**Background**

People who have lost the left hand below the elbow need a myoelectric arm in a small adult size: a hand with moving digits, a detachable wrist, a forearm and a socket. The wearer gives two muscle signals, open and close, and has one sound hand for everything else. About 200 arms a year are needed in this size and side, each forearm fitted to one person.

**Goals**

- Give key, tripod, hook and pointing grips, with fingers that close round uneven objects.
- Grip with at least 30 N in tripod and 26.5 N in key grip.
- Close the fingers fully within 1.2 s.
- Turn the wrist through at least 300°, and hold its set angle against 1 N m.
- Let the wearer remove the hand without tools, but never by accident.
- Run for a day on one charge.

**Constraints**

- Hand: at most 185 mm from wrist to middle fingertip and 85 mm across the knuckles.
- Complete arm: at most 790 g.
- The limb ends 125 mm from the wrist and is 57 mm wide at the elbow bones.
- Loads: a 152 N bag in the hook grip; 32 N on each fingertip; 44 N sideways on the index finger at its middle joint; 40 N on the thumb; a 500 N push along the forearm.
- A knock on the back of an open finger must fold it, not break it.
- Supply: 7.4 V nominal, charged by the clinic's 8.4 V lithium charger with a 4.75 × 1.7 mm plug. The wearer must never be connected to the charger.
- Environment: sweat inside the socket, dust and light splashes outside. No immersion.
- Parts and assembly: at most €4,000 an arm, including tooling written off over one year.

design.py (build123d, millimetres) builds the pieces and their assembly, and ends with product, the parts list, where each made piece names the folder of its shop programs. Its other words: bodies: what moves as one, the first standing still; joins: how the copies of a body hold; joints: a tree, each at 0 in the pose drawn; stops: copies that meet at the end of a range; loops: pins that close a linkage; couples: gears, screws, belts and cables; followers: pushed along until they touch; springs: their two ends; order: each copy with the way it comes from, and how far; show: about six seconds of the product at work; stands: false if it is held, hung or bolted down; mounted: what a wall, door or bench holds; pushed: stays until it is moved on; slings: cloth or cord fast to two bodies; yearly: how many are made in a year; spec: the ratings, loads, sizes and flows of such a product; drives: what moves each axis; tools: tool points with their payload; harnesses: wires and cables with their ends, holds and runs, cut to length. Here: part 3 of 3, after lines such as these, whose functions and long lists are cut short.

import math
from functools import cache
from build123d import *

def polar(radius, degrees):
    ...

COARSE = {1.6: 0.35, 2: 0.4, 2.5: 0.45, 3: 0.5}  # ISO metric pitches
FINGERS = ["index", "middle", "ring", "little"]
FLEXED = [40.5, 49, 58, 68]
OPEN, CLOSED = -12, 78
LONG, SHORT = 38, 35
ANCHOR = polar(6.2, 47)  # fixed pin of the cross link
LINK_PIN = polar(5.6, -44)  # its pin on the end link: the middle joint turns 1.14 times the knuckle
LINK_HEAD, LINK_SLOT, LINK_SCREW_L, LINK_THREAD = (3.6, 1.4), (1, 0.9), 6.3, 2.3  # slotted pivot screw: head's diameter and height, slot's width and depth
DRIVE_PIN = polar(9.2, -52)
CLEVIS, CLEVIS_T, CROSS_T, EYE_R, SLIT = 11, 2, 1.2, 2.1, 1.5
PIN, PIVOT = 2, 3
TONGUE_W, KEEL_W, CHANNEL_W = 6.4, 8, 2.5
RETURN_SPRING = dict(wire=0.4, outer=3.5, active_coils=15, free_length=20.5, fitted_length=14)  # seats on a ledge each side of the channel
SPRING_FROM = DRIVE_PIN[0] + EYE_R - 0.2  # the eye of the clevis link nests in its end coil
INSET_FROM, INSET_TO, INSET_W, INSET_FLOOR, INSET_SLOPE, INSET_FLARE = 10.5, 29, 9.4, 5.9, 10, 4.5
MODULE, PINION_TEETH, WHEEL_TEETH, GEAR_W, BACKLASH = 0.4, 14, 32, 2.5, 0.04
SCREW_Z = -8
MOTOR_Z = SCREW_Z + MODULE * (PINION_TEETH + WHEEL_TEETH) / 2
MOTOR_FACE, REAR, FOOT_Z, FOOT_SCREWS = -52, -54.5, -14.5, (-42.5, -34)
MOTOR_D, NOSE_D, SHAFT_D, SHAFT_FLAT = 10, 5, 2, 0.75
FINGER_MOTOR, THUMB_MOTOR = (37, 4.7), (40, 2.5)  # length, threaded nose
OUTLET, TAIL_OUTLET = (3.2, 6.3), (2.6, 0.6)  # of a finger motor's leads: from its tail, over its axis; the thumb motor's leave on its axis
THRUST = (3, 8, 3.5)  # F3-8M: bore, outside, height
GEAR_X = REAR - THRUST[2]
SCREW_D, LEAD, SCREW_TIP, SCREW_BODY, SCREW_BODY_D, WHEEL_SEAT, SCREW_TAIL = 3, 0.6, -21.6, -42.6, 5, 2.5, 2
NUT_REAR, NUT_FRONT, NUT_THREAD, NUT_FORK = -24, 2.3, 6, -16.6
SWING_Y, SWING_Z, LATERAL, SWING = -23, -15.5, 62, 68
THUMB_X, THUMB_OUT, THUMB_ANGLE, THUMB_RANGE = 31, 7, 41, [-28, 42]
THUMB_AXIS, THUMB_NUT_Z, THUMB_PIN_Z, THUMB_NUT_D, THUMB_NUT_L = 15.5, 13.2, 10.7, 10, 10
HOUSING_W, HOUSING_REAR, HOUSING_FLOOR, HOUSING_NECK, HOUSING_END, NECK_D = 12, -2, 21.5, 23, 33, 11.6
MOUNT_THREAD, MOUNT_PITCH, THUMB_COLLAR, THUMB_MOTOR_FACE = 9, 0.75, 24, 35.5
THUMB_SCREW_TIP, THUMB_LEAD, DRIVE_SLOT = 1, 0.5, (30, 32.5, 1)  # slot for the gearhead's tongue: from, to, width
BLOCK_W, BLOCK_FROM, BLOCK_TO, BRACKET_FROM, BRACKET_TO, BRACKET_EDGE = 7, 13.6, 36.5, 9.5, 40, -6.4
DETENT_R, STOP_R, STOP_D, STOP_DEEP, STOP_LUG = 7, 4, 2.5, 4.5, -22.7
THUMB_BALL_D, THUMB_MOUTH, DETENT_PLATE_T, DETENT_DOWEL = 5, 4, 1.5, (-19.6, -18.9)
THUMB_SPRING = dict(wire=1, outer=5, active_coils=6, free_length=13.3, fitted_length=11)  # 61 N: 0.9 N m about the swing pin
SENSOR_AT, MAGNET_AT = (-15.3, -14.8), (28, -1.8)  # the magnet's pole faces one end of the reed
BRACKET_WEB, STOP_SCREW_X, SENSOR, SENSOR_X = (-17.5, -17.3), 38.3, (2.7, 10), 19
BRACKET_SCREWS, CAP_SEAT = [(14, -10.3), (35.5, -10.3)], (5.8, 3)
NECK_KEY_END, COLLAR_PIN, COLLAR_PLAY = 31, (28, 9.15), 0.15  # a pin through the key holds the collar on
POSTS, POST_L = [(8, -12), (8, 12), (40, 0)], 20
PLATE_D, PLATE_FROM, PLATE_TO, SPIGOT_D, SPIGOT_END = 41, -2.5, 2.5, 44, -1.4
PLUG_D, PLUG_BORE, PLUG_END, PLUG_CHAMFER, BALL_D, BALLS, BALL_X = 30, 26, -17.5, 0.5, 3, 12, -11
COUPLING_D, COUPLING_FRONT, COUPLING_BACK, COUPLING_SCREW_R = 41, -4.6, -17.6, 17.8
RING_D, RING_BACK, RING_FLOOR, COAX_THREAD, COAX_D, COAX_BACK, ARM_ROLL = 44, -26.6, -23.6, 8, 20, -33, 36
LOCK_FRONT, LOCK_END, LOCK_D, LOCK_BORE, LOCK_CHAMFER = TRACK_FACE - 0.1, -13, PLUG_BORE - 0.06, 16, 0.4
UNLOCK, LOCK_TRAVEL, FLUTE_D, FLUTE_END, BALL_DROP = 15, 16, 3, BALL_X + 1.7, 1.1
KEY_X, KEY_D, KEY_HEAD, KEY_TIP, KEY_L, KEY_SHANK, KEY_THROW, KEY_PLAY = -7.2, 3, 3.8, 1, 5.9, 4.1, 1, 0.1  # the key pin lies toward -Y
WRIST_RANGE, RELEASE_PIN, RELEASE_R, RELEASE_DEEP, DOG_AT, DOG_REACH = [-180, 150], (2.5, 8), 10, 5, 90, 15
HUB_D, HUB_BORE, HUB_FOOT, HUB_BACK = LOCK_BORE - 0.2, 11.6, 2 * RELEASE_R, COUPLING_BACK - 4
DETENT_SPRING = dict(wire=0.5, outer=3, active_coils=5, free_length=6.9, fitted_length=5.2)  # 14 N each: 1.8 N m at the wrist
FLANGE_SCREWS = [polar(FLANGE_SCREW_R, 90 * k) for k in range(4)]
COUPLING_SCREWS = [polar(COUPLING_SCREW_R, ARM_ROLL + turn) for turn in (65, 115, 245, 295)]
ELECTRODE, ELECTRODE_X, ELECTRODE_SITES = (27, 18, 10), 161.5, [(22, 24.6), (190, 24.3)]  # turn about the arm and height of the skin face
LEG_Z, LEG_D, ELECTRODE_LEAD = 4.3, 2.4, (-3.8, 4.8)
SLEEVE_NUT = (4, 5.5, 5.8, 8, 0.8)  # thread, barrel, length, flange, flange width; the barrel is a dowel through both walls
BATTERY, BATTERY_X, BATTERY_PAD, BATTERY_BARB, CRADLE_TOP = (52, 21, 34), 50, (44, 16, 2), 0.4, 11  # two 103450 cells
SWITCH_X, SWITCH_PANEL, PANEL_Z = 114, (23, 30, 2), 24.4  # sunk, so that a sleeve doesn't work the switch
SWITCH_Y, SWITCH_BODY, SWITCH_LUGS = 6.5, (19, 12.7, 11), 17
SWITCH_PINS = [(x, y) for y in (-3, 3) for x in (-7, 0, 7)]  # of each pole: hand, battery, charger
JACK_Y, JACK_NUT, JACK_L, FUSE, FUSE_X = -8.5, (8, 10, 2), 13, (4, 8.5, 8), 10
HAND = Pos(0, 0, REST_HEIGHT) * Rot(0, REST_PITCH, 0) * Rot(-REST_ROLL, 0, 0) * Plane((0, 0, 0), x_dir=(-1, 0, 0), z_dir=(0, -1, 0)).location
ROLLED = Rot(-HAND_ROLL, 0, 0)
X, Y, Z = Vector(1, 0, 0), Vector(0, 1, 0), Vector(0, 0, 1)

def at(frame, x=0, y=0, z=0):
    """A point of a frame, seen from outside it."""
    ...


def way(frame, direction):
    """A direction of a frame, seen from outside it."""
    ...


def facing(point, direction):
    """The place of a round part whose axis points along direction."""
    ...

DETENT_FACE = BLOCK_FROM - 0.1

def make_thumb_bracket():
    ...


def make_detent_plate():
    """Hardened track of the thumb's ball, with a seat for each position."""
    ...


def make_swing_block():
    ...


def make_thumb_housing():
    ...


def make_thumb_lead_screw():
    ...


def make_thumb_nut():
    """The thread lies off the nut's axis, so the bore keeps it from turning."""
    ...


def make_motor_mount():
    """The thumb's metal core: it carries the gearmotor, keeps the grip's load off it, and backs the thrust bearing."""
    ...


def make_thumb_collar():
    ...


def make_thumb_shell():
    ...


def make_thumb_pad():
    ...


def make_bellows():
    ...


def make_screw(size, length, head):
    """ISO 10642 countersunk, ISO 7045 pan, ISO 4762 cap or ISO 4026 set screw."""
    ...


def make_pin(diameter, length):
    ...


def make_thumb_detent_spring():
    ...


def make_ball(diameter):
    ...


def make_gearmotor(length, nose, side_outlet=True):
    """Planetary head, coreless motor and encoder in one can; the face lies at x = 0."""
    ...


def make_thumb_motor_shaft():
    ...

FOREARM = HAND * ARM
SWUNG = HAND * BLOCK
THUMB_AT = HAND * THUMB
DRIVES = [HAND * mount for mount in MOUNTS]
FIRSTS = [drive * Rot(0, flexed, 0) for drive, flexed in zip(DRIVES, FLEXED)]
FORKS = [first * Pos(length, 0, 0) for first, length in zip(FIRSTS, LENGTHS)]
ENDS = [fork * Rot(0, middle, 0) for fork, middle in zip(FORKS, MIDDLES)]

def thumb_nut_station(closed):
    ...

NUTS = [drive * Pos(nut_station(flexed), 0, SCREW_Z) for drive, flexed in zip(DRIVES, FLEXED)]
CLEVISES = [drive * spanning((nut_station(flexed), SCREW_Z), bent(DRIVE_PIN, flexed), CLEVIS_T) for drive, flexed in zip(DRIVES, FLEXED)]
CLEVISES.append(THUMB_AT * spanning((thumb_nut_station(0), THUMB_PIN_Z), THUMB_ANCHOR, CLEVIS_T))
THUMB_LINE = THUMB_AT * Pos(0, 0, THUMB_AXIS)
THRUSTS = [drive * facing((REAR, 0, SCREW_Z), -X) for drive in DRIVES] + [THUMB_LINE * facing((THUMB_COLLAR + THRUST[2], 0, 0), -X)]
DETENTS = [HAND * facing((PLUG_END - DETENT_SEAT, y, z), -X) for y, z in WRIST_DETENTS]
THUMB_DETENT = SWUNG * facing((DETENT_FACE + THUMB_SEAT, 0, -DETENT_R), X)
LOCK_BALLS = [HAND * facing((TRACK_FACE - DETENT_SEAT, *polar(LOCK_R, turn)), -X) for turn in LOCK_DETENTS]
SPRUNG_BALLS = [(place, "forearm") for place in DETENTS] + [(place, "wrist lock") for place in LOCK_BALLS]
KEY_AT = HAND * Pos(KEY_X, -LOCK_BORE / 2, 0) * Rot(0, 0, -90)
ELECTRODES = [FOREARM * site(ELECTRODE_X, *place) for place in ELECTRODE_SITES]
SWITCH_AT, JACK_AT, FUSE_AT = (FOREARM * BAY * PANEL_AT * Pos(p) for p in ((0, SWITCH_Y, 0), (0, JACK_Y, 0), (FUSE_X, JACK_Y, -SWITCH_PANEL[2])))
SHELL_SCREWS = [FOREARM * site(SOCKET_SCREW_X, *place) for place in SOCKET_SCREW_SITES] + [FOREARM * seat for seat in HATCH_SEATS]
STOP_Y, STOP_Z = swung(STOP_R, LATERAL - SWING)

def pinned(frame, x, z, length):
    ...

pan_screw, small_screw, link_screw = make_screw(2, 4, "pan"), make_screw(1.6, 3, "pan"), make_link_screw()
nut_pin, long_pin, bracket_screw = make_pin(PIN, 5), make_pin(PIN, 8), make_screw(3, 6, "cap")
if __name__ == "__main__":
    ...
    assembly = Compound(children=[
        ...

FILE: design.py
        *[end * Pos(LINK_PIN[0], -TONGUE_W / 2, LINK_PIN[1]) * Rot(0, 0, 90) * link_screw for end in ENDS],  # Link screw
        HAND * make_thumb_bracket(),  # Thumb bracket-1
        *[HAND * facing((x, y, BRACKET_WEB[1] + CAP_SEAT[1]), -Z) * bracket_screw for x, y in BRACKET_SCREWS],  # Bracket screw
        HAND * Plane.YZ.offset(DETENT_FACE - DETENT_PLATE_T).location * make_detent_plate(),  # Detent plate-1
        HAND * facing((BRACKET_FROM, *DETENT_DOWEL), X) * make_pin(PIN, 4),  # Detent plate pin-1
        THUMB_DETENT * make_ball(THUMB_BALL_D),  # Thumb detent ball-1
        THUMB_DETENT * Pos(0, 0, THUMB_BALL_D / 2) * make_thumb_detent_spring(),  # Thumb detent spring-1
        HAND * facing((SENSOR_X, *SENSOR_AT), X) * make_pin(*SENSOR),  # Thumb position switch-1
        HAND * facing((STOP_SCREW_X, STOP_Y + STOP_D / 2 + 3, STOP_Z), Y) * make_screw(2, 3, "set"),  # Stop screw-1
        SWUNG * facing((BRACKET_FROM, 0, 0), X) * make_pin(PIVOT, 30),  # Swing pin-1
        SWUNG * make_swing_block(),  # Swing block-1
        SWUNG * facing((BLOCK_TO - STOP_DEEP, 0, -STOP_R), X) * make_pin(STOP_D, 8),  # Stop pin-1
        SWUNG * facing((MAGNET_AT[0], BLOCK_W / 2, MAGNET_AT[1]), -Y) * make_pin(3, 1),  # Magnet-1
        CLEVISES[4] * Pos(CLEVIS, 0, (CLEVIS_T - 6) / 2) * make_pin(PIN, 6),  # Thumb anchor pin-1
        pinned(THUMB_AT, 0, 0, HOUSING_W) * make_pin(PIVOT, HOUSING_W),  # Flexion pin-1
        THUMB_AT * make_thumb_housing(),  # Thumb housing-1
        THUMB_AT * Pos(thumb_nut_station(0), 0, THUMB_NUT_Z) * make_thumb_nut(),  # Thumb nut-1
        THUMB_LINE * make_thumb_lead_screw(),  # Thumb lead screw-1
        THUMB_LINE * make_motor_mount(),  # Motor mount-1
        THUMB_LINE * Pos(THUMB_MOTOR_FACE, 0, 0) * make_gearmotor(*THUMB_MOTOR, side_outlet=False),  # Thumb motor-1
        THUMB_LINE * Pos(THUMB_MOTOR_FACE, 0, 0) * make_thumb_motor_shaft(),  # Thumb motor shaft-1
        THUMB_AT * make_thumb_collar(),  # Thumb collar-1
        pinned(THUMB_AT, *COLLAR_PIN, HOUSING_W) * make_pin(PIN, HOUSING_W),  # Collar pin-1
        THUMB_AT * make_thumb_shell(),  # Thumb shell-1
        THUMB_AT * make_thumb_pad(),  # Thumb pad-1
        HAND * make_bellows(),  # Bellows-1
    ])


# ---------------------------------------------------------------- Product

def thread(male, d, pitch, start, end):
    return {"male": male, "d": d, "pitch": pitch, "from": start, "to": end}


def made(name, material, finish=None, *threads):
    return {name: {"folder": name.lower().replace(" ", "_"), "material": material, "finish": finish or material, **({"threads": threads} if threads else {})}}


def unit(title, grams, finish, *threads):
    return {"bought": title, "grams": grams, "finish": finish, **({"threads": threads} if threads else {})}


def copies(name, count, first=1):
    return [f"{name}-{k}" for k in range(first, first + count)]


def pair(name, n):
    return copies(name, 2, 2 * n - 1)


def link_names(n):
    return (f"Finger link-{n}", f"Cross link-{n}") if n < 4 else ("Little finger link-1", "Little cross link-1")


GLOSS, PALE, RUBBER_PALE, MATT = "#101012 paint", "#c9cdcd paint", "#cfcfcb rubber", "#26262a rubber"
ALLOY, CAST_ALLOY, STAINLESS = "aluminium 7075-T6", "aluminium A356", "stainless steel 303"  # the castings come aged to T6
HARD_STAINLESS = "stainless steel 420"
SHAFT_STEEL = "alloy steel 42CrMo4"  # quenched and tempered bar, nickel-plated
FINGER_GEARMOTOR = "coreless DC motor 1024, 7.4 V 2.3 W, with 5:1 planetary head, encoder and suppression capacitor"
THUMB_GEARMOTOR = FINGER_GEARMOTOR.replace("5:1", "16:1")

PIECES = {
    **made("Forearm shell", "PA12", "#e4e5e2 paint"),
    **made("Socket", "PA12", "#1d1b1c plastic"),
    **made("Hatch", "PA12", "#e4e5e2 paint"),
    **made("Electrode gasket", "rubber EPDM", MATT),
    **made("Battery pad", "foam", "dark grey foam"),
    **made("Lamination ring", ALLOY, "aluminium"),
    **made("Lock hub", HARD_STAINLESS, None, thread(False, COAX_THREAD, 0.75, (HUB_BACK, 0, 0), (COUPLING_BACK, 0, 0))),
    **made("Coupling ring", HARD_STAINLESS, None, *(thread(False, 3, 0.5, (COUPLING_BACK, *p), (COUPLING_BACK + 4, *p)) for p in COUPLING_SCREWS)),
    "Wrist plug": {"folder": "wrist_plug", "material": HARD_STAINLESS, "finish": "stainless steel", "set": True},
    **made("Lock ring", HARD_STAINLESS),
    **made("Lock plate", HARD_STAINLESS),
    **made("Key pin", HARD_STAINLESS),
    **made("Wrist plate", ALLOY, "aluminium", thread(False, COAX_THREAD, 0.75, (PLATE_FROM, 0, 0), (PLATE_TO, 0, 0)),
           *(thread(False, 2, 0.4, (PLATE_FROM, *p), (PLATE_TO, *p)) for p in FLANGE_SCREWS)),
    **made("Chassis", ALLOY, "aluminium"),
    **made("Control board", "FR4", "green"),
    **made("Back cover", "PA12", GLOSS),
    **made("Palm cover", "PA12", GLOSS),
    **made("Knuckle cover", "PA12", PALE),
    **made("Dorsal panel", "PA12", PALE),
    **made("Button", "rubber EPDM", "#1c1c1e rubber"),
    **made("Palm pad", "rubber EPDM", RUBBER_PALE),
    **made("Knuckle", ALLOY, "aluminium"),
    **made("Pinion", STAINLESS),
    **made("Gear wheel", "brass C360"),
    **made("Lead screw", SHAFT_STEEL, "steel", thread(True, SCREW_D, LEAD, (SCREW_TIP, 0, 0), (SCREW_BODY + 1, 0, 0)),
           thread(True, 2, 0.4, (GEAR_X - GEAR_W, 0, 0), (GEAR_X - GEAR_W - SCREW_TAIL, 0, 0))),
    **made("Lead nut", "phosphor bronze", None, thread(False, SCREW_D, LEAD, (NUT_REAR, 0, 0), (NUT_REAR + NUT_THREAD, 0, 0))),
    **made("Screw bush", "phosphor bronze"),
    **made("Clevis link", "phosphor bronze"),
    **made("Cross link", "stainless spring steel 301"),
    **made("Little cross link", "stainless spring steel 301"),
    **made("Finger link", CAST_ALLOY, GLOSS),
    **made("Little finger link", CAST_ALLOY, GLOSS),
    **made("Finger inset", "PA12", "#1e1d20 paint"),
    **made("Return spring", "spring steel", "zinc steel"),
    **made("Detent spring", "spring steel", "zinc steel"),
    **made("Knuckle axle", SHAFT_STEEL, "steel"),
    **made("Middle axle", SHAFT_STEEL, "steel"),
    **made("Link screw", SHAFT_STEEL, "steel", thread(True, PIN, COARSE[PIN], (LINK_SCREW_L, 0, 0), (LINK_SCREW_L - LINK_THREAD, 0, 0))),
    **made("Fingertip core", ALLOY, "aluminium"),
    **made("Fingertip", "silicone", RUBBER_PALE),
    **made("Thumb bracket", ALLOY, "aluminium"),
    **made("Detent plate", HARD_STAINLESS),
    **made("Thumb detent spring", "spring steel", "zinc steel"),
    **made("Swing block", ALLOY, "aluminium"),
    **made("Thumb housing", ALLOY, "aluminium", thread(False, MOUNT_THREAD, MOUNT_PITCH, (HOUSING_END, 0, THUMB_AXIS), (THUMB_COLLAR + THRUST[2] - 1, 0, THUMB_AXIS))),
    **made("Thumb nut", "phosphor bronze", None, thread(False, SCREW_D, THUMB_LEAD, *((side * THUMB_NUT_L / 2, 0, THUMB_AXIS - THUMB_NUT_Z) for side in (1, -1)))),
    **made("Thumb lead screw", SHAFT_STEEL, "steel", thread(True, SCREW_D, THUMB_LEAD, (THUMB_SCREW_TIP, 0, 0), (HOUSING_NECK - 1, 0, 0))),
    **made("Motor mount", ALLOY, "aluminium", thread(True, MOUNT_THREAD, MOUNT_PITCH, (THUMB_COLLAR + THRUST[2], 0, 0), (HOUSING_END - 1.3, 0, 0))),
    **made("Thumb collar", "PA12", GLOSS),
    **made("Thumb shell", "PA12", GLOSS),
    **made("Thumb pad", "rubber EPDM", "#dcdcda rubber"),
    **made("Bellows", "rubber EPDM", MATT),  # 35 Shore A; the opposed, open thumb draws the web side out to 94% of its wall's length, with 0.1 N m
    "Finger motor": unit(FINGER_GEARMOTOR, 16.5, "steel", thread(True, NOSE_D, 0.5, (0, 0, 0), (-FINGER_MOTOR[1], 0, 0))),
    "Finger motor shaft": unit(FINGER_GEARMOTOR, 0.3, "steel"),
    "Thumb motor": unit(THUMB_GEARMOTOR, 17.5, "steel", thread(True, NOSE_D, 0.5, (0, 0, 0), (-THUMB_MOTOR[1], 0, 0))),
    "Thumb motor shaft": unit(THUMB_GEARMOTOR, 0.18, "steel"),
    "Socket nut": unit("stainless sleeve nut M4 with slotted flat head, barrel 5.5, head 8", 0.65, "stainless steel", thread(False, SLEEVE_NUT[0], 0.7, (0, 0, 0), (0, 0, -SLEEVE_NUT[2]))),
    "Port nut": unit("panel nut M8x1, 10 across flats", 0.55, "steel", thread(False, 8, 1, (0, 0, 0), (0, 0, JACK_NUT[2]))),
    "Motor nut": unit("thin nut M5x0.5, 7 across flats", 0.3, "stainless steel", thread(False, NOSE_D, 0.5, (0, 0, 0), (0, 0, 1.8))),
    "Knuckle bush": unit("flanged plain bush, steel with PTFE lining, ISO 3547 3x4.5x4", 0.35, "steel"),
    "Thrust bearing seat": unit("thrust ball bearing F3-8M, 3x8x3.5", 0.6, "steel"),
    "Thrust bearing washer": unit("thrust ball bearing F3-8M, 3x8x3.5", 0.3, "steel"),
    "Electrode": unit("myoelectric skin electrode with amplifier, 5 to 19 V, 90 to 450 Hz, on rubber legs", 4.4, "grey plastic"),
    "Battery": unit("lithium-ion battery 2S 7.4 V 1.8 Ah with protection board that reads its thermistor, 3 A fuse and XH socket", 78, "blue plastic"),
    "Power switch": unit("snap-in rocker switch KCD1-202, two-pole changeover, 6 A", 4.5, "black plastic"),
    "Charging port": unit("panel DC jack EIAJ-03, 4.75 x 1.7, 10.5 V 2 A", 3, "black plastic", thread(True, 8, 1, (0, 0, 0), (0, 0, -8))),
    "Electrode fuse": unit("radial fuse TE5, 125 mA", 0.6, "brown plastic"),
    "Coaxial plug": unit("four-pole coaxial wrist plug, rotary contact 3 A, with battery and electrode sockets", 8, "black plastic",
                         thread(True, COAX_THREAD, 0.75, (RING_FLOOR, 0, 0), (COUPLING_BACK, 0, 0))),
    "Coaxial socket": unit("four-pole coaxial wrist socket, sprung rotary contacts 3 A, with leads", 3, "black plastic", thread(True, COAX_THREAD, 0.75, (PLATE_FROM, 0, 0), (PLATE_TO, 0, 0))),
    "Thumb position switch": unit("reed sensor 2.7 x 10 with leads", 0.3, "black plastic"),
    "Chassis screw": {"bought": "ISO10642 M3x10", "finish": "zinc steel"},  # class 10.9
    "Foot screw": {"bought": "ISO10642 M2x5", "finish": "zinc steel"},  # class 10.9, tightened to 0.4 N m
    **{name: unit(f"hardened stainless dowel pin ISO 8734 {d}x{length}", round(0.006 * d * d * length, 2), "stainless steel") for name, (d, length) in {
        "Anchor pin": (PIN, 8), "Nut pin": (PIN, 5), "Drive pin": (PIN, 8), "Thumb anchor pin": (PIN, 6), "Swing pin": (PIVOT, 30), "Flexion pin": (PIVOT, 12),
        "Stop pin": (STOP_D, 8), "Release pin": RELEASE_PIN, "Nut stop": (PIN, 8), "Detent plate pin": (PIN, 4), "Collar pin": (PIN, HOUSING_W)}.items()},
    "Snap ring": unit("snap ring for bores SB26, section 1.2 x 1.75", 1.2, "steel"),
    "Board post": unit("hexagon spacer M2x20, male and female, 3.5 across flats", 0.55, "aluminium",
                       thread(True, 2, 0.4, (0, 0, 0), (0, 0, -4)), thread(False, 2, 0.4, (0, 0, POST_L), (0, 0, POST_L - 5))),
    **{name: {"bought": title, "finish": "stainless steel"} for name, title in {
        "Socket screw": "ISO7380 M4x5", "Hatch screw": "ISO10642 M3x6", "Coupling screw": "ISO4762 M3x12", "Flange screw": "ISO10642 M2x5",
        "Bracket screw": "ISO4762 M3x6", "Board screw": "ISO7045 M2x4", "Knuckle screw": "ISO7045 M2x4",
        "Middle screw": "ISO7045 M1.6x3", "Cover screw": "ISO7045 M2x12", "Stop screw": "ISO4026 M2x3", "Wheel nut": "ISO4032 M2",
        "Detent ball": "BALL 3", "Thumb detent ball": "BALL 5", "Wrist ball": "BALL 3"}.items()},
    **{name: {"bought": title} for name, title in {
        "Hatch insert": "INSERT M3x3", "Cover insert": "INSERT M2x4", "Magnet": "MAGNET 3x1"}.items()},
}

LOCK_SPRING_NAMES, LOCK_BALL_NAMES = (copies(name, len(LOCK_BALLS), len(DETENTS) + 1) for name in ("Detent spring", "Detent ball"))

BODIES = {
    "forearm": ["Forearm shell-1"],
    "hand": ["Wrist plug-1", *copies("Wrist ball", BALLS), "Snap ring-1", "Lock plate-1", "Wrist plate-1", "Coaxial socket-1", *copies("Flange screw", 4), "Chassis-1",
             *copies("Chassis screw", 4), *copies("Board post", 3), "Control board-1", *copies("Board screw", 3), "Back cover-1", "Knuckle cover-1", "Dorsal panel-1",
             "Button-1", "Palm cover-1", "Palm pad-1", "Cover insert-1", "Cover screw-1", *copies("Knuckle", 4), *copies("Foot screw", 8), *copies("Finger motor", 4),
             *copies("Motor nut", 4), *copies("Screw bush", 4), *copies("Thrust bearing seat", 4), *copies("Knuckle bush", 8), *copies("Anchor pin", 4),
             *copies("Nut stop", 4), "Thumb bracket-1", *copies("Bracket screw", 2), "Detent plate-1", "Detent plate pin-1", "Thumb position switch-1", "Stop screw-1", "Swing pin-1", "Bellows-1"],
    "wrist lock": ["Lock ring-1", *LOCK_SPRING_NAMES],
    "key pin": ["Key pin-1"],
    **{f"detent {n}": [ball] for n, ball in enumerate(copies("Detent ball", len(SPRUNG_BALLS)), 1)},
    "thumb detent": ["Thumb detent ball-1"],
    "thumb base": ["Swing block-1", "Stop pin-1", "Magnet-1", "Thumb detent spring-1"],
    "thumb": ["Thumb housing-1", "Flexion pin-1", "Motor mount-1", "Thumb motor-1", "Thrust bearing seat-5", "Thumb collar-1", "Collar pin-1", "Thumb shell-1", "Thumb pad-1"],
    "thumb nut": ["Thumb nut-1"],
    "thumb clevis": ["Clevis link-5", "Nut pin-5", "Thumb anchor pin-1"],
    "thumb screw": ["Thumb lead screw-1", "Thrust bearing washer-5", "Thumb motor shaft-1"],
}

# Glue on the release pin, the lock hub, the detent plate, pinions and nuts is retaining compound. All screws, motor nuts, the thumb motor and its mount take thread lock.
# The rubber pads are bonded all over with toughened cyanoacrylate, and so are the bellows' lips in their grooves; the bellows is renewed at a service.
JOINS = [
    ["Lamination ring-1", "Forearm shell-1", "glue"], ["Release pin-1", "Lamination ring-1", "glue"], ["Lock hub-1", "Lamination ring-1", "glue"],
    ["Power switch-1", "Hatch-1", "snap"], ["Electrode fuse-1", "Hatch-1", "glue"],
    *(join for n in (1, 2) for join in ([f"Hatch insert-{n}", "Forearm shell-1", "press"],
                                       [f"Electrode-{n}", "Socket-1", "press"], [f"Electrode gasket-{n}", "Socket-1", "glue"],
                                       [f"Battery pad-{n}", "Battery-1", "glue"], [f"Battery pad-{n}", "Forearm shell-1", "snap"])),
    ["Detent plate pin-1", "Thumb bracket-1", "press"], ["Detent plate-1", "Thumb bracket-1", "glue"],
    ["Snap ring-1", "Wrist plug-1", "snap"], ["Cover insert-1", "Back cover-1", "press"],
    ["Knuckle cover-1", "Back cover-1", "glue"], ["Dorsal panel-1", "Back cover-1", "glue"], ["Button-1", "Back cover-1", "glue"], ["Palm pad-1", "Palm cover-1", "glue"],
    ["Swing pin-1", "Thumb bracket-1", "press"], ["Thumb position switch-1", "Thumb bracket-1", "glue"], ["Stop pin-1", "Swing block-1", "press"],
    ["Magnet-1", "Swing block-1", "glue"], ["Flexion pin-1", "Thumb housing-1", "press"], ["Nut pin-5", "Clevis link-5", "press"],
    ["Thumb anchor pin-1", "Clevis link-5", "press"], ["Thumb shell-1", "Thumb collar-1", "glue"], ["Thumb pad-1", "Thumb shell-1", "glue"],
    ["Collar pin-1", "Thumb housing-1", "press"], *(["Bellows-1", seat, "glue"] for seat in ("Palm cover-1", "Back cover-1", "Thumb collar-1")),
]


def joint(name, kind, on, moves, frame, axis, travel=None, **more):
    return {"name": name, "type": kind, "on": on, "moves": moves, "at": at(frame), "axis": way(frame, axis), **({"range": travel} if travel else {}), **more}


def put(what, frame=None, direction=None, travel=None):
    step = {"put": [what] if isinstance(what, str) else what}
    return step | ({"from": way(frame, direction), "travel": travel} if frame else {})


def led(what, frame, *moves):
    return {"put": [what], "path": [way(frame, move) for move in moves]}


def group(name, *steps):
    return {"group": name, "steps": list(steps)}


def coil_between(copy, spring, frame, moving, fixed):
    """A spring that lies along its frame's z, from the moving body to the fixed one."""
    return {"copy": copy, "from": [fixed, at(frame, z=spring["fitted_length"])], "to": [moving, at(frame)]}


WRIST_TRAVEL = [WRIST_RANGE[0] - LOCK_TRAVEL, WRIST_RANGE[1]]  # the working range, and the click that unlocks
JOINTS = [
    joint("wrist", "hinge", "forearm", "hand", HAND * Pos(BALL_X, 0, 0), X, WRIST_TRAVEL, holds_by=["Detent ball-1", "Wrist plug-1"]),
    joint("wrist lock", "hinge", "hand", "wrist lock", HAND * Pos((LOCK_FRONT + LOCK_END) / 2, 0, 0), X, [0, LOCK_TRAVEL], holds_by=[LOCK_BALL_NAMES[0], "Lock plate-1"]),
    joint("key pin", "slide", "wrist lock", "key pin", KEY_AT * Pos(KEY_L / 2, 0, 0), X, [-KEY_THROW, 0.05]),
    joint("thumb swing", "hinge", "hand", "thumb base", SWUNG * Pos(THUMB_X, 0, 0), X, [0, SWING], holds_by=["Thumb detent ball-1", "Detent plate-1"]),
    joint("thumb", "hinge", "thumb base", "thumb", THUMB_AT, Y, THUMB_RANGE),
    joint("thumb nut", "slide", "thumb", "thumb nut", THUMB_AT * Pos(thumb_nut_station(0), 0, THUMB_NUT_Z), X),
    joint("thumb clevis", "hinge", "thumb nut", "thumb clevis", CLEVISES[4] * Pos(0, 0, CLEVIS_T / 2), Z),
    joint("thumb screw", "hinge", "thumb", "thumb screw", THRUSTS[4], -Z),
    joint("thumb detent", "slide", "thumb base", "thumb detent", THUMB_DETENT, Z, [0, 1.1]),
    *(joint(f"detent {n}", "slide", seat, f"detent {n}", place, Z, [0, 0.75]) for n, (place, seat) in enumerate(SPRUNG_BALLS, 1)),
]
LOOPS = [{"between": ["thumb clevis", "thumb base"], "at": at(CLEVISES[4], CLEVIS, 0, CLEVIS_T / 2), "axis": way(THUMB_AT, Y)}]
COUPLES = [{"follows": "thumb screw", "drive": "thumb nut", "ratio": -360 / THUMB_LEAD, "between": ["Thumb lead screw-1", "Thumb nut-1"]}]
SPRINGS = [
    *(coil_between(f"Detent spring-{n}", DETENT_SPRING, place * Pos(0, 0, BALL_D / 2), f"detent {n}", seat) for n, (place, seat) in enumerate(SPRUNG_BALLS, 1)),
    coil_between("Thumb detent spring-1", THUMB_SPRING, THUMB_DETENT * Pos(0, 0, THUMB_BALL_D / 2), "thumb detent", "thumb base"),
]

# The motor gives 1.5 mN m without end, stalls at 5.7 and runs free at 15,200 rpm. Screws, gears, pins and detents take silicone-PTFE grease, which the rubber bears.
# A finger's 11.4:1 and screw give 226 N on a lever of 6.4 to 9.2, and a full stroke of 13.1 in 1 s.
# In the tripod grip the pad's lever is 100 with the middle joint's share: 20 N a finger, and 37 N for the two after friction.
# The thumb's 16:1 and screw give 250 N after the nut's friction, on a lever of 9.8 to 11.2: 31 N in the key grip.
# The screws lock themselves: a grip is closed at peak torque and held without current.
MOTORS = [{"joint": "thumb", "by": ["Thumb motor-1", "Thumb motor shaft-1"], "rated": 0.6, "peak": 2.4, "speed": 40}]
FINGER_STEPS = []
for n, (name, drive, first, fork, end, flexed) in enumerate(zip(FINGERS, DRIVES, FIRSTS, FORKS, ENDS, FLEXED), 1):
    link, cross = link_names(n)
    seats = [at(first, SPRING_FROM + x, 0, DRIVE_PIN[1]) for x in (RETURN_SPRING["fitted_length"], 0)]
    BODIES |= {
        name: [link, f"Finger inset-{n}", f"Return spring-{n}", f"Knuckle axle-{n}", *pair("Knuckle screw", n), f"Middle axle-{n}", *pair("Middle screw", n)],
        f"{name} tip": [f"Fingertip core-{n}", f"Fingertip-{n}", f"Link screw-{n}"],
        f"{name} cross link": [cross],
        f"{name} clevis": [f"Clevis link-{n}", f"Nut pin-{n}", f"Drive pin-{n}"],
        f"{name} nut": [f"Lead nut-{n}"],
        f"{name} screw": [f"Lead screw-{n}", f"Thrust bearing washer-{n}", f"Gear wheel-{n}", f"Wheel nut-{n}"],
        f"{name} pinion": [f"Finger motor shaft-{n}", f"Pinion-{n}"],
    }
    JOINS += [[f"Pinion-{n}", f"Finger motor shaft-{n}", "glue"], [f"Gear wheel-{n}", f"Lead screw-{n}", "press"], [f"Nut pin-{n}", f"Clevis link-{n}", "press"],
              [f"Drive pin-{n}", f"Clevis link-{n}", "press"], [f"Anchor pin-{n}", f"Knuckle-{n}", "press"], [f"Finger inset-{n}", link, "glue"],
              [f"Screw bush-{n}", f"Knuckle-{n}", "press"], [f"Nut stop-{n}", f"Knuckle-{n}", "press"], [f"Wheel nut-{n}", f"Lead screw-{n}", "glue"],
              [f"Fingertip-{n}", f"Fingertip core-{n}", "press"], *([bush, f"Knuckle-{n}", "press"] for bush in pair("Knuckle bush", n))]
    JOINTS += [
        joint(name, "hinge", "hand", name, drive, Y, [OPEN - flexed, CLOSED - flexed]),
        joint(f"{name} tip", "hinge", name, f"{name} tip", fork, Y),
        joint(f"{name} cross link", "hinge", "hand", f"{name} cross link", drive * Pos(ANCHOR[0], 0, ANCHOR[1]), Y),
        joint(f"{name} nut", "slide", "hand", f"{name} nut", NUTS[n - 1] * Pos(NUT_REAR / 2, 0, 0), X),
        joint(f"{name} clevis", "hinge", f"{name} nut", f"{name} clevis", NUTS[n - 1], Y),
        joint(f"{name} screw", "hinge", "hand", f"{name} screw", drive * Pos(REAR, 0, SCREW_Z), X),
        joint(f"{name} pinion", "hinge", "hand", f"{name} pinion", drive * Pos(REAR, 0, MOTOR_Z), X),
    ]
    LOOPS += [{"between": [f"{name} cross link", f"{name} tip"], "at": at(end, LINK_PIN[0], 0, LINK_PIN[1]), "axis": way(drive, Y)},
              {"between": [f"{name} clevis", name], "at": at(first, DRIVE_PIN[0], 0, DRIVE_PIN[1]), "axis": way(drive, Y)}]
    COUPLES += [{"follows": f"{name} screw", "drive": f"{name} nut", "ratio": -360 / LEAD, "between": [f"Lead screw-{n}", f"Lead nut-{n}"]},
                {"follows": f"{name} pinion", "drive": f"{name} screw", "ratio": -WHEEL_TEETH / PINION_TEETH, "between": [f"Pinion-{n}", f"Gear wheel-{n}"]}]
    SPRINGS.append({"copy": f"Return spring-{n}", "from": [name, seats[0]], "to": [f"{name} clevis", seats[1]]})
    MOTORS.append({"joint": name, "by": [f"Finger motor-{n}", f"Finger motor shaft-{n}"], "rated": 0.5, "peak": 2, "speed": 90})
    FINGER_STEPS += [
        group(f"{name} nut", put(f"Lead nut-{n}"), put(f"Clevis link-{n}", drive, X, 10), put(f"Nut pin-{n}", drive, Y, 8)),
        group(f"{name} motor", put([f"Finger motor-{n}", f"Finger motor shaft-{n}"])),
        group(f"{name} link", put(link), put(f"Finger inset-{n}", first * Rot(0, INSET_SLOPE, 0), Z, 5), put(f"Return spring-{n}", first, -X, 30)),
        group(f"{name} tip", put(f"Fingertip core-{n}"), put(f"Fingertip-{n}", end, X, 30)),
        group(f"{name} finger", put(f"Knuckle-{n}"),
              *(put(f"Knuckle bush-{k}", drive, side, 5) for k, side in ((2 * n - 1, -Y), (2 * n, Y))),
              put(f"Screw bush-{n}", drive, X, 65), put(f"Lead screw-{n}", drive, X, 75), put(f"@{name} motor", drive, Z, 15), put(f"Motor nut-{n}", drive, -X, 10),
              put([f"Thrust bearing seat-{n}", f"Thrust bearing washer-{n}"], drive, -X, 10), put(f"Gear wheel-{n}", drive, -X, 6), put(f"Wheel nut-{n}", drive, -X, 4),
              put(f"Pinion-{n}", drive, -X, 6), put(f"@{name} nut", drive, X, 50), put(f"Nut stop-{n}", drive, -Z, 9),
              put(cross, drive, X, 10), put(f"Anchor pin-{n}", drive, Y, 10),
              # The first link slides on lengthwise, its spring under the cross link, and is held off its axles' holes while the link screw goes in
              led(f"@{name} link", first, (5, 0, 1.3), (35, 0, -11.5)), put(f"@{name} tip", end, Z, 10),
              put(f"Link screw-{n}", drive, -Y, 11) | {"aside": {copy: way(first, (1.9, 0, 2.8)) for copy in (link, f"Finger inset-{n}", f"Return spring-{n}")}},
              put(f"Knuckle axle-{n}", drive, Y, 17), put(f"Middle axle-{n}", drive, Y, 14), put(f"Drive pin-{n}", drive, Y, 14),
              *(put([f"Knuckle screw-{k}", f"Middle screw-{k}"], drive, side, 6) for k, side in ((2 * n - 1, -Y), (2 * n, Y)))),
    ]

ORDER = [
    *FINGER_STEPS,
    group("thumb drive", put("Motor mount-1"), put(["Thumb motor-1", "Thumb motor shaft-1"], THUMB_AT, X, 35),
          put(["Thrust bearing seat-5", "Thrust bearing washer-5"], THUMB_AT, -X, 5), put("Thumb lead screw-1", THUMB_AT, -X, 10)),
    group("thumb base", put("Swing block-1"), put("Magnet-1", SWUNG, Y, 3), put("Clevis link-5", THUMB_AT, X, 10), put("Thumb anchor pin-1", SWUNG, Y, 8),
          put("Thumb nut-1", THUMB_AT, Z, 12), put("Nut pin-5", THUMB_AT, Y, 9), put("Thumb housing-1", THUMB_AT, X, 30), put("Flexion pin-1", THUMB_AT, Y, 14),
          put("@thumb drive", THUMB_AT, X, 35), put("Thumb collar-1", THUMB_AT, X, 55), put("Collar pin-1", THUMB_AT, Y, 16),
          put("Thumb shell-1", THUMB_AT, X, 45), put("Thumb pad-1", THUMB_AT, X, 45), put("Thumb detent spring-1", SWUNG, -X, 16), put("Thumb detent ball-1", SWUNG, -X, 6)),
    group("thumb bracket", put("Thumb bracket-1"), put("Thumb position switch-1", HAND, -X, 21), put("Stop screw-1", HAND, Y, 6),
          put("Detent plate pin-1", HAND, -X, 5), put("Detent plate-1", HAND, X, 4)),
    group("thumb", put("@thumb base"), put("@thumb bracket", SWUNG, Z, 16) | {"aside": {"Thumb detent ball-1": way(HAND, X * 1.05)}},
          put("Swing pin-1", HAND, -X, 32), put("Stop pin-1", HAND, X, 8)),
    group("back cover", put("Back cover-1"), put("Cover insert-1", HAND, -Z, 6), put("Knuckle cover-1", HAND, Z, 30), put("Dorsal panel-1", HAND, Z, 10), put("Button-1", HAND, Z, 15)),
    group("palm cover", put("Palm cover-1"), put("Palm pad-1", HAND * ROLLED, -Z, 4)),
    group("wrist plug", put("Wrist plug-1"), put("Lock plate-1", HAND, X, 5)),
    group("hand", put("Chassis-1"), put("Wrist plate-1", HAND, -X, 5), put(copies("Chassis screw", 4), HAND, -X, 12), put("Coaxial socket-1", HAND, -X, 6),
          put("@thumb", HAND, -Z, 10), put(copies("Bracket screw", 2), HAND, -Z, 12), put(copies("Board post", 3), HAND, Z, 6),
          *(put(f"@{name} finger", HAND, Z, 90) for name in FINGERS), put(copies("Foot screw", 8), HAND, -Z, 7),
          put("Control board-1", HAND, Z, 12), put(copies("Board screw", 3), HAND, Z, 6),
          put("@back cover", HAND, Z, 40), led("@palm cover", HAND, (0, 0, -14), (-8, 14, -3), (-28, 60, -20)), put("Cover screw-1", HAND, -Z, 14), put("Bellows-1", THUMB_AT, X, 130),
          put("@wrist plug", HAND, -X, 18), put(copies("Flange screw", 4), HAND, -X, 8),
          *(led(f"Wrist ball-{k + 1}", HAND, (0, *polar(-4, 360 * k / BALLS)), (-10, 0, 0)) for k in range(BALLS))),
    # The lock ring stands on a mandrel with its bores up, and the hand, its balls stuck in with grease, is pressed down over it with 83 N
    group("lock ring", put("Lock ring-1"), put("Key pin-1", HAND, -Y, 7), put(LOCK_SPRING_NAMES, HAND, X, 9), put(LOCK_BALL_NAMES, HAND, X, 5)),
    group("hand with lock", put("@lock ring"), put("@hand", HAND, X, 19) | {"aside": {"Key pin-1": way(HAND, Y * 0.95)}}, put("Snap ring-1", HAND, -X, 6)),
    group("battery", put("Battery-1"), put("Battery pad-1", FOREARM, -Y, 3), put("Battery pad-2", FOREARM, Y, 3)),
    group("shell", put("Forearm shell-1"), *(put(f"Hatch insert-{n}", place, Z, 8) for n, place in enumerate(SHELL_SCREWS[2:], 1))),
    group("hatch", put("Hatch-1"), put(["Power switch-1", "Charging port-1"], SWITCH_AT, Z, 22), put("Port nut-1", JACK_AT, -Z, 13), put("Electrode fuse-1", FUSE_AT, -Z, 16)),
    group("forearm", put("Lamination ring-1"), put("Lock hub-1", HAND, X, 18), put("Release pin-1", HAND, X, 16), put("Coaxial plug-1", HAND, -X, 23),
          put(copies("Detent spring", 4), HAND, X, 24), put(copies("Detent ball", 4), HAND, X, 20), put("Coupling ring-1", HAND, X, 14), put(copies("Coupling screw", 4), HAND, -X, 16),
          put("@shell", HAND, -X, 36), led("Socket-1", FOREARM, (85, 4, 0)),
          *(led(f"Socket nut-{n}", place, (0, 0, -12), (45, 0, 0)) for n, place in enumerate(SHELL_SCREWS[:2], 1)),
          *(put(f"Socket screw-{n}", place, Z, 8) for n, place in enumerate(SHELL_SCREWS[:2], 1)),
          # Each electrode's lead goes through its window first, and is plugged through the open hatch
          *(led(f"{name}-{n}", place, (0, 0, -14), (75, 0, 0)) for name in ("Electrode", "Electrode gasket") for n, place in enumerate(ELECTRODES, 1)),
          put("@battery", FOREARM, -Z, 50), put("@hatch", FOREARM, -Z, 25), *(put(f"Hatch screw-{n}", place, Z, 8) for n, place in enumerate(SHELL_SCREWS[2:], 1))),
    # The hand is plugged on unlocked, with its balls in the lock ring's flutes and its key pin in the hub's vee, and is then turned to its place
    put("@hand with lock"), put("@forearm", HAND, -X, 20) | {"aside": {f"Wrist ball-{k + 1}": way(HAND, (0, *polar(-BALL_DROP, 360 * k / BALLS))) for k in range(BALLS)}},
]


def wire_end(copy, by, frame, point, out, row=Y, **more):
    return {"on": copy, "by": by, "at": at(frame, *point), "out": way(frame, out), "row": way(frame, row), **more}


def hold(frame, point, along, **how):
    return {"at": at(frame, *point), "along": way(frame, along), **how}


def on_board(n, **more):
    return {"board": "Control board-1", "ref": f"J{n}", **more}


def motor_wires(name):
    nets = [f"{name}_M1", f"{name}_M2", "GND", "+3V3", f"{name}_A", f"{name}_B"]
    kinds = ["AWG30 PTFE red", "AWG30 PTFE blue", "AWG32 PTFE black", "AWG32 PTFE orange", "AWG32 PTFE yellow", "AWG32 PTFE white"]
    return [[net.upper(), f"board.{k}", f"motor.{k}", kind, 0.5 if k < 3 else 0.01] for k, (net, kind) in enumerate(zip(nets, kinds), 1)]


# VBAT: 7.4 V from the battery through its 3 A fuse, the power switch and the coaxial wrist contact.
# The switch puts both poles of the battery either on the arm or on the port for its 8.4 V 0.8 A lithium charger: drives and skin are never on the charger.
# Five stalled motors would take 6.2 A and blow the fuse, so the processor reads each shunt and tightens two digits at a time: 2.6 A, and 4 A for the 10 ms of a start.
# +3V3: 250 mA from U5, for the processor U1, the radio U6 and the five encoders.
# Index and middle motor: U2 on J2 and J3. Ring and little motor: U3 on J4 and J5. Thumb motor: U4 on J6. Each is held to 1.3 A; its encoder shares its plug.
# Thumb position switch: J7. Opening and closing electrode: fed with VSKIN through the 125 mA fuse, read through J1.
HARNESSES = [
    *({"name": f"{name.title()} motor", "after": "Board screw-1",
       "ends": {"board": on_board(n + 1, keyed="each lead lies in line with its socket"),
                "motor": wire_end(f"Finger motor-{n}", "lead", drive, (MOTOR_FACE + FINGER_MOTOR[0] - OUTLET[0], 0, MOTOR_Z + OUTLET[1]), -X, pitch=0.4)},
       "runs": [["board", length, "motor"]], "wires": motor_wires(name)} for n, (name, drive, length) in enumerate(zip(FINGERS, DRIVES, (19, 17, 17, 20)), 1)),
    {"name": "Thumb", "after": "Board screw-1",
     "ends": {"board": on_board(6, fitted_in_place=True),
              "motor": wire_end("Thumb motor-1", "lead", THUMB_LINE, (THUMB_MOTOR_FACE + THUMB_MOTOR[0] + TAIL_OUTLET[1], 0, 0), X, pitch=0.4)},
     "holds": {"housing": hold(THUMB_AT, (16.3, 7.1, 14.5), -X, tie="Thumb housing-1"), "post": hold(HAND, (POSTS[0][0] + 3.2, POSTS[0][1], 0.5), Z, tie="Board post-1")},
     "runs": [["motor", 82, *(at(THUMB_AT, *p) for p in ((79.3, 0, 18.5), (74, 0, 22), (50, 0, 22.2), (25, 0, 22.4), (22, 3.5, 22.8), (21.5, 7.4, 18.5))),
               "housing", 72, at(HAND, 13, -29, -10), at(HAND, 11.5, -17, -6.5), "post", 8, "board"]],
     "wires": motor_wires("thumb")},
    {"name": "Thumb position", "after": "Board screw-1",
     "ends": {"board": on_board(7), "reed": wire_end("Thumb position switch-1", "lead", HAND, (SENSOR_X, *SENSOR_AT), -X, pitch=0.8)},
     "runs": [["reed", 50, at(HAND, BRACKET_FROM, *SENSOR_AT), at(HAND, 6, -17.5, -12), at(HAND, 4.5, -16, -4), at(HAND, 4.5, -9, 0), "board"]],
     "wires": [["OPPOSED", "board.1", "reed.1", "AWG32 PTFE green", 0.01], ["GND", "board.2", "reed.2", "AWG32 PTFE black", 0.01]]},
    {"name": "Wrist", "after": "Board screw-1",
     "ends": {"board": on_board(1, fitted_in_place=True), "contact": wire_end("Coaxial socket-1", "lead", HAND, (PLATE_TO, 0, 0), X, pitch=1)},
     "runs": [["contact", 26, at(HAND, 12, 4, -5), "board"]],
     "wires": [[net, f"contact.{k}", f"board.{k}", f"AWG26 PTFE {colour}", amps]
               for k, (net, colour, amps) in enumerate([("OPEN", "white", 0.01), ("CLOSE", "yellow", 0.01), *[("GND", "black", 1.3)] * 2, *[("VBAT", "red", 1.3)] * 2], 1)]},

    # Soldered to the hatch on the bench; its two plugs go in while the hatch is held off
    {"name": "Supply", "after": "@battery",
     "ends": {"battery": wire_end("Battery-1", "JST XH 2", FOREARM, (BATTERY_X + BATTERY[0], 0, 0), X),
              "switch": wire_end("Power switch-1", "solder", SWITCH_AT, (0, 0, -SWITCH_LUGS), -Z, X,
                                 pins={str(k): at(SWITCH_AT, *pin, -SWITCH_LUGS) for k, pin in enumerate(SWITCH_PINS, 1)}),
              "charger": wire_end("Charging port-1", "solder", JACK_AT, (0, 0, -JACK_L), -Z, X, pitch=4),
              "fuse": wire_end("Electrode fuse-1", "solder", FUSE_AT, (0, 0, -FUSE[2]), -Z, pitch=5),
              "contact": wire_end("Coaxial plug-1", "JST XH 3", FOREARM, (-COAX_BACK, 0, -4), X, after="Electrode gasket-2")},
     "holds": {"fork": hold(FOREARM, (SWITCH_X, 3, 10), Y)},
     "runs": [["battery", 80, at(FOREARM, 110, -14, 10), at(FOREARM, 110, 0, 24), at(FOREARM, 112, 14, 18), "fork"], ["switch", 21, "fork"], ["charger", 23, "fork"], ["fuse", 28, "fork"],
              ["fork", 125, *(at(FOREARM, *p) for p in ((109, 17, 0), (104, 10, -19.5), (75, 3, -20), (48, 0, -19.5))), "contact"]],
     "wires": [["PACK+", "battery.1", "switch.2", "AWG22 silicone red", 2.6], ["PACK-", "battery.2", "switch.5", "AWG22 silicone black", 2.6],
               ["VBAT", "switch.1", "contact.1", "AWG22 silicone red", 2.6], ["GND", "switch.4", "contact.2", "AWG22 silicone black", 2.6],
               ["CHARGER+", "charger.1", "switch.3", "AWG24 silicone orange", 0.8], ["CHARGER-", "charger.2", "switch.6", "AWG24 silicone blue", 0.8],
               ["VBAT", "switch.1", "fuse.1", "AWG24 silicone red", 0.02], ["VSKIN", "fuse.2", "contact.3", "AWG26 silicone yellow", 0.02]]},
    *({"name": f"{signal.title()} electrode", "after": "Electrode gasket-2",
       "ends": {"electrode": wire_end(f"Electrode-{n}", "lead", place, (-ELECTRODE[0] / 2, *ELECTRODE_LEAD), -X, pitch=0.7),
                "contact": wire_end("Coaxial plug-1", "JST SH 3", FOREARM, (-COAX_BACK, y, 5), X, keyed="wire colour")},
       "holds": {"tape": hold(FOREARM, (90, y, 25.3), -X, by="tape", on="Forearm shell-1")},
       "runs": [{"via": ["electrode", length, at(place, -26, ELECTRODE_LEAD[0], 4), *(at(FOREARM, *p) for p in detour), "tape", 63, at(FOREARM, 48, y, 19.5), "contact"], "cover": "twisted"}],
       "wires": [[net, f"electrode.{k}", f"contact.{k}", f"AWG30 PTFE {tint}", 0.01] for k, (net, tint) in enumerate([("VSKIN", "red"), ("GND", "black"), (signal, colour)], 1)]}
      for n, (place, (signal, colour, y, length, detour)) in enumerate(zip(ELECTRODES, [("OPEN", "white", -4, 70, []), ("CLOSE", "yellow", 4, 115, [(124, 17, -15), (116, 20, 8)])]), 1)),
]


def grip(*flexed, **others):
    return {name: angle - drawn for name, angle, drawn in zip(FINGERS, flexed, FLEXED)} | others


product = {
    "name": "Myoelectric prosthetic hand with forearm",
    "yearly": 200,  # of this size and side; each forearm is made for one wearer
    "pieces": PIECES,
    "bodies": BODIES,
    "joins": JOINS,
    "joints": JOINTS,
    "loops": LOOPS,
    "couples": COUPLES,
    "springs": SPRINGS,
    "followers": [*({"joint": f"detent {n}", "between": [ball, "Lock plate-1" if ball in LOCK_BALL_NAMES else "Wrist plug-1"], "toward": -1}
                    for n, ball in enumerate(copies("Detent ball", len(SPRUNG_BALLS)), 1)),
                  {"joint": "thumb detent", "between": ["Thumb detent ball-1", "Detent plate-1"], "toward": -1},
                  {"joint": "wrist lock", "between": ["Lock ring-1", "Release pin-1"], "pushed": True},
                  {"joint": "key pin", "between": ["Key pin-1", "Wrist plug-1"], "pushed": True}],
    "stops": [{"joint": "thumb swing", "at": 0, "between": ["Stop pin-1", "Thumb bracket-1"]}, {"joint": "thumb swing", "at": SWING, "between": ["Stop pin-1", "Stop screw-1"]},
              *({"joint": "wrist", "at": turn, "between": ["Lock ring-1", "Lock plate-1"]} for turn in WRIST_TRAVEL),
              *({"joint": "wrist lock", "at": turn, "between": ["Lock ring-1", "Lock plate-1"]} for turn in (0, LOCK_TRAVEL))],
    "slings": [["Bellows-1", "hand", "thumb"]],
    "drives": MOTORS,
    "order": ORDER,
    "harnesses": HARNESSES,
    "show": [
        {"move": grip(OPEN, OPEN, OPEN, OPEN, thumb=-10), "seconds": 0.9},
        {"move": grip(45, 70, CLOSED, CLOSED, thumb=39), "seconds": 1.3},  # key grip
        {"move": grip(OPEN, CLOSED, CLOSED, CLOSED, thumb=12), "seconds": 0.7},  # pointing
        {"move": grip(OPEN, OPEN, OPEN, OPEN, thumb=THUMB_RANGE[0], wrist=-60) | {"thumb swing": SWING}, "seconds": 1.1},
        {"move": grip(36, 36, CLOSED, CLOSED, thumb=22), "seconds": 1.3},  # tripod grip
        {"move": grip(10, 20, 40, 50, thumb=4), "seconds": 0.5},
        {"move": grip(*FLEXED, thumb=0, wrist=0) | {"thumb swing": 0}, "seconds": 0.9},
    ],
    "tools": [*({"on": link_names(n)[0], "at": at(fork, -8, 0, -5), "payload_kg": 3.9} for n, fork in enumerate(FORKS, 1)),  # a bag of 152 N in the hook grip
              {"on": "Thumb shell-1", "at": at(THUMB_LINE, 78), "payload_kg": 2.7}],  # 26.5 N in the key grip
    "stands": False,
    "mounted": ["Socket-1"],  # worn on the limb
    "spec": {
        "grams": 790,
        "volts": 7.4,
        "loads": [*({"on": f"Fingertip core-{n}", "newtons": 32, "way": way(end, Z), "at": at(end, 30)} for n, end in enumerate(ENDS, 1)),
                  {"on": "Finger link-1", "newtons": 44, "way": way(FIRSTS[0], Y), "at": at(FIRSTS[0], LONG)},
                  {"on": "Thumb shell-1", "newtons": 40, "way": way(THUMB_AT, Z), "at": at(THUMB_LINE, 78)},
                  {"on": "Chassis-1", "newtons": 152, "way": way(HAND, X)}, {"on": "Chassis-1", "newtons": 500, "way": way(HAND, -X)}],
    },
}
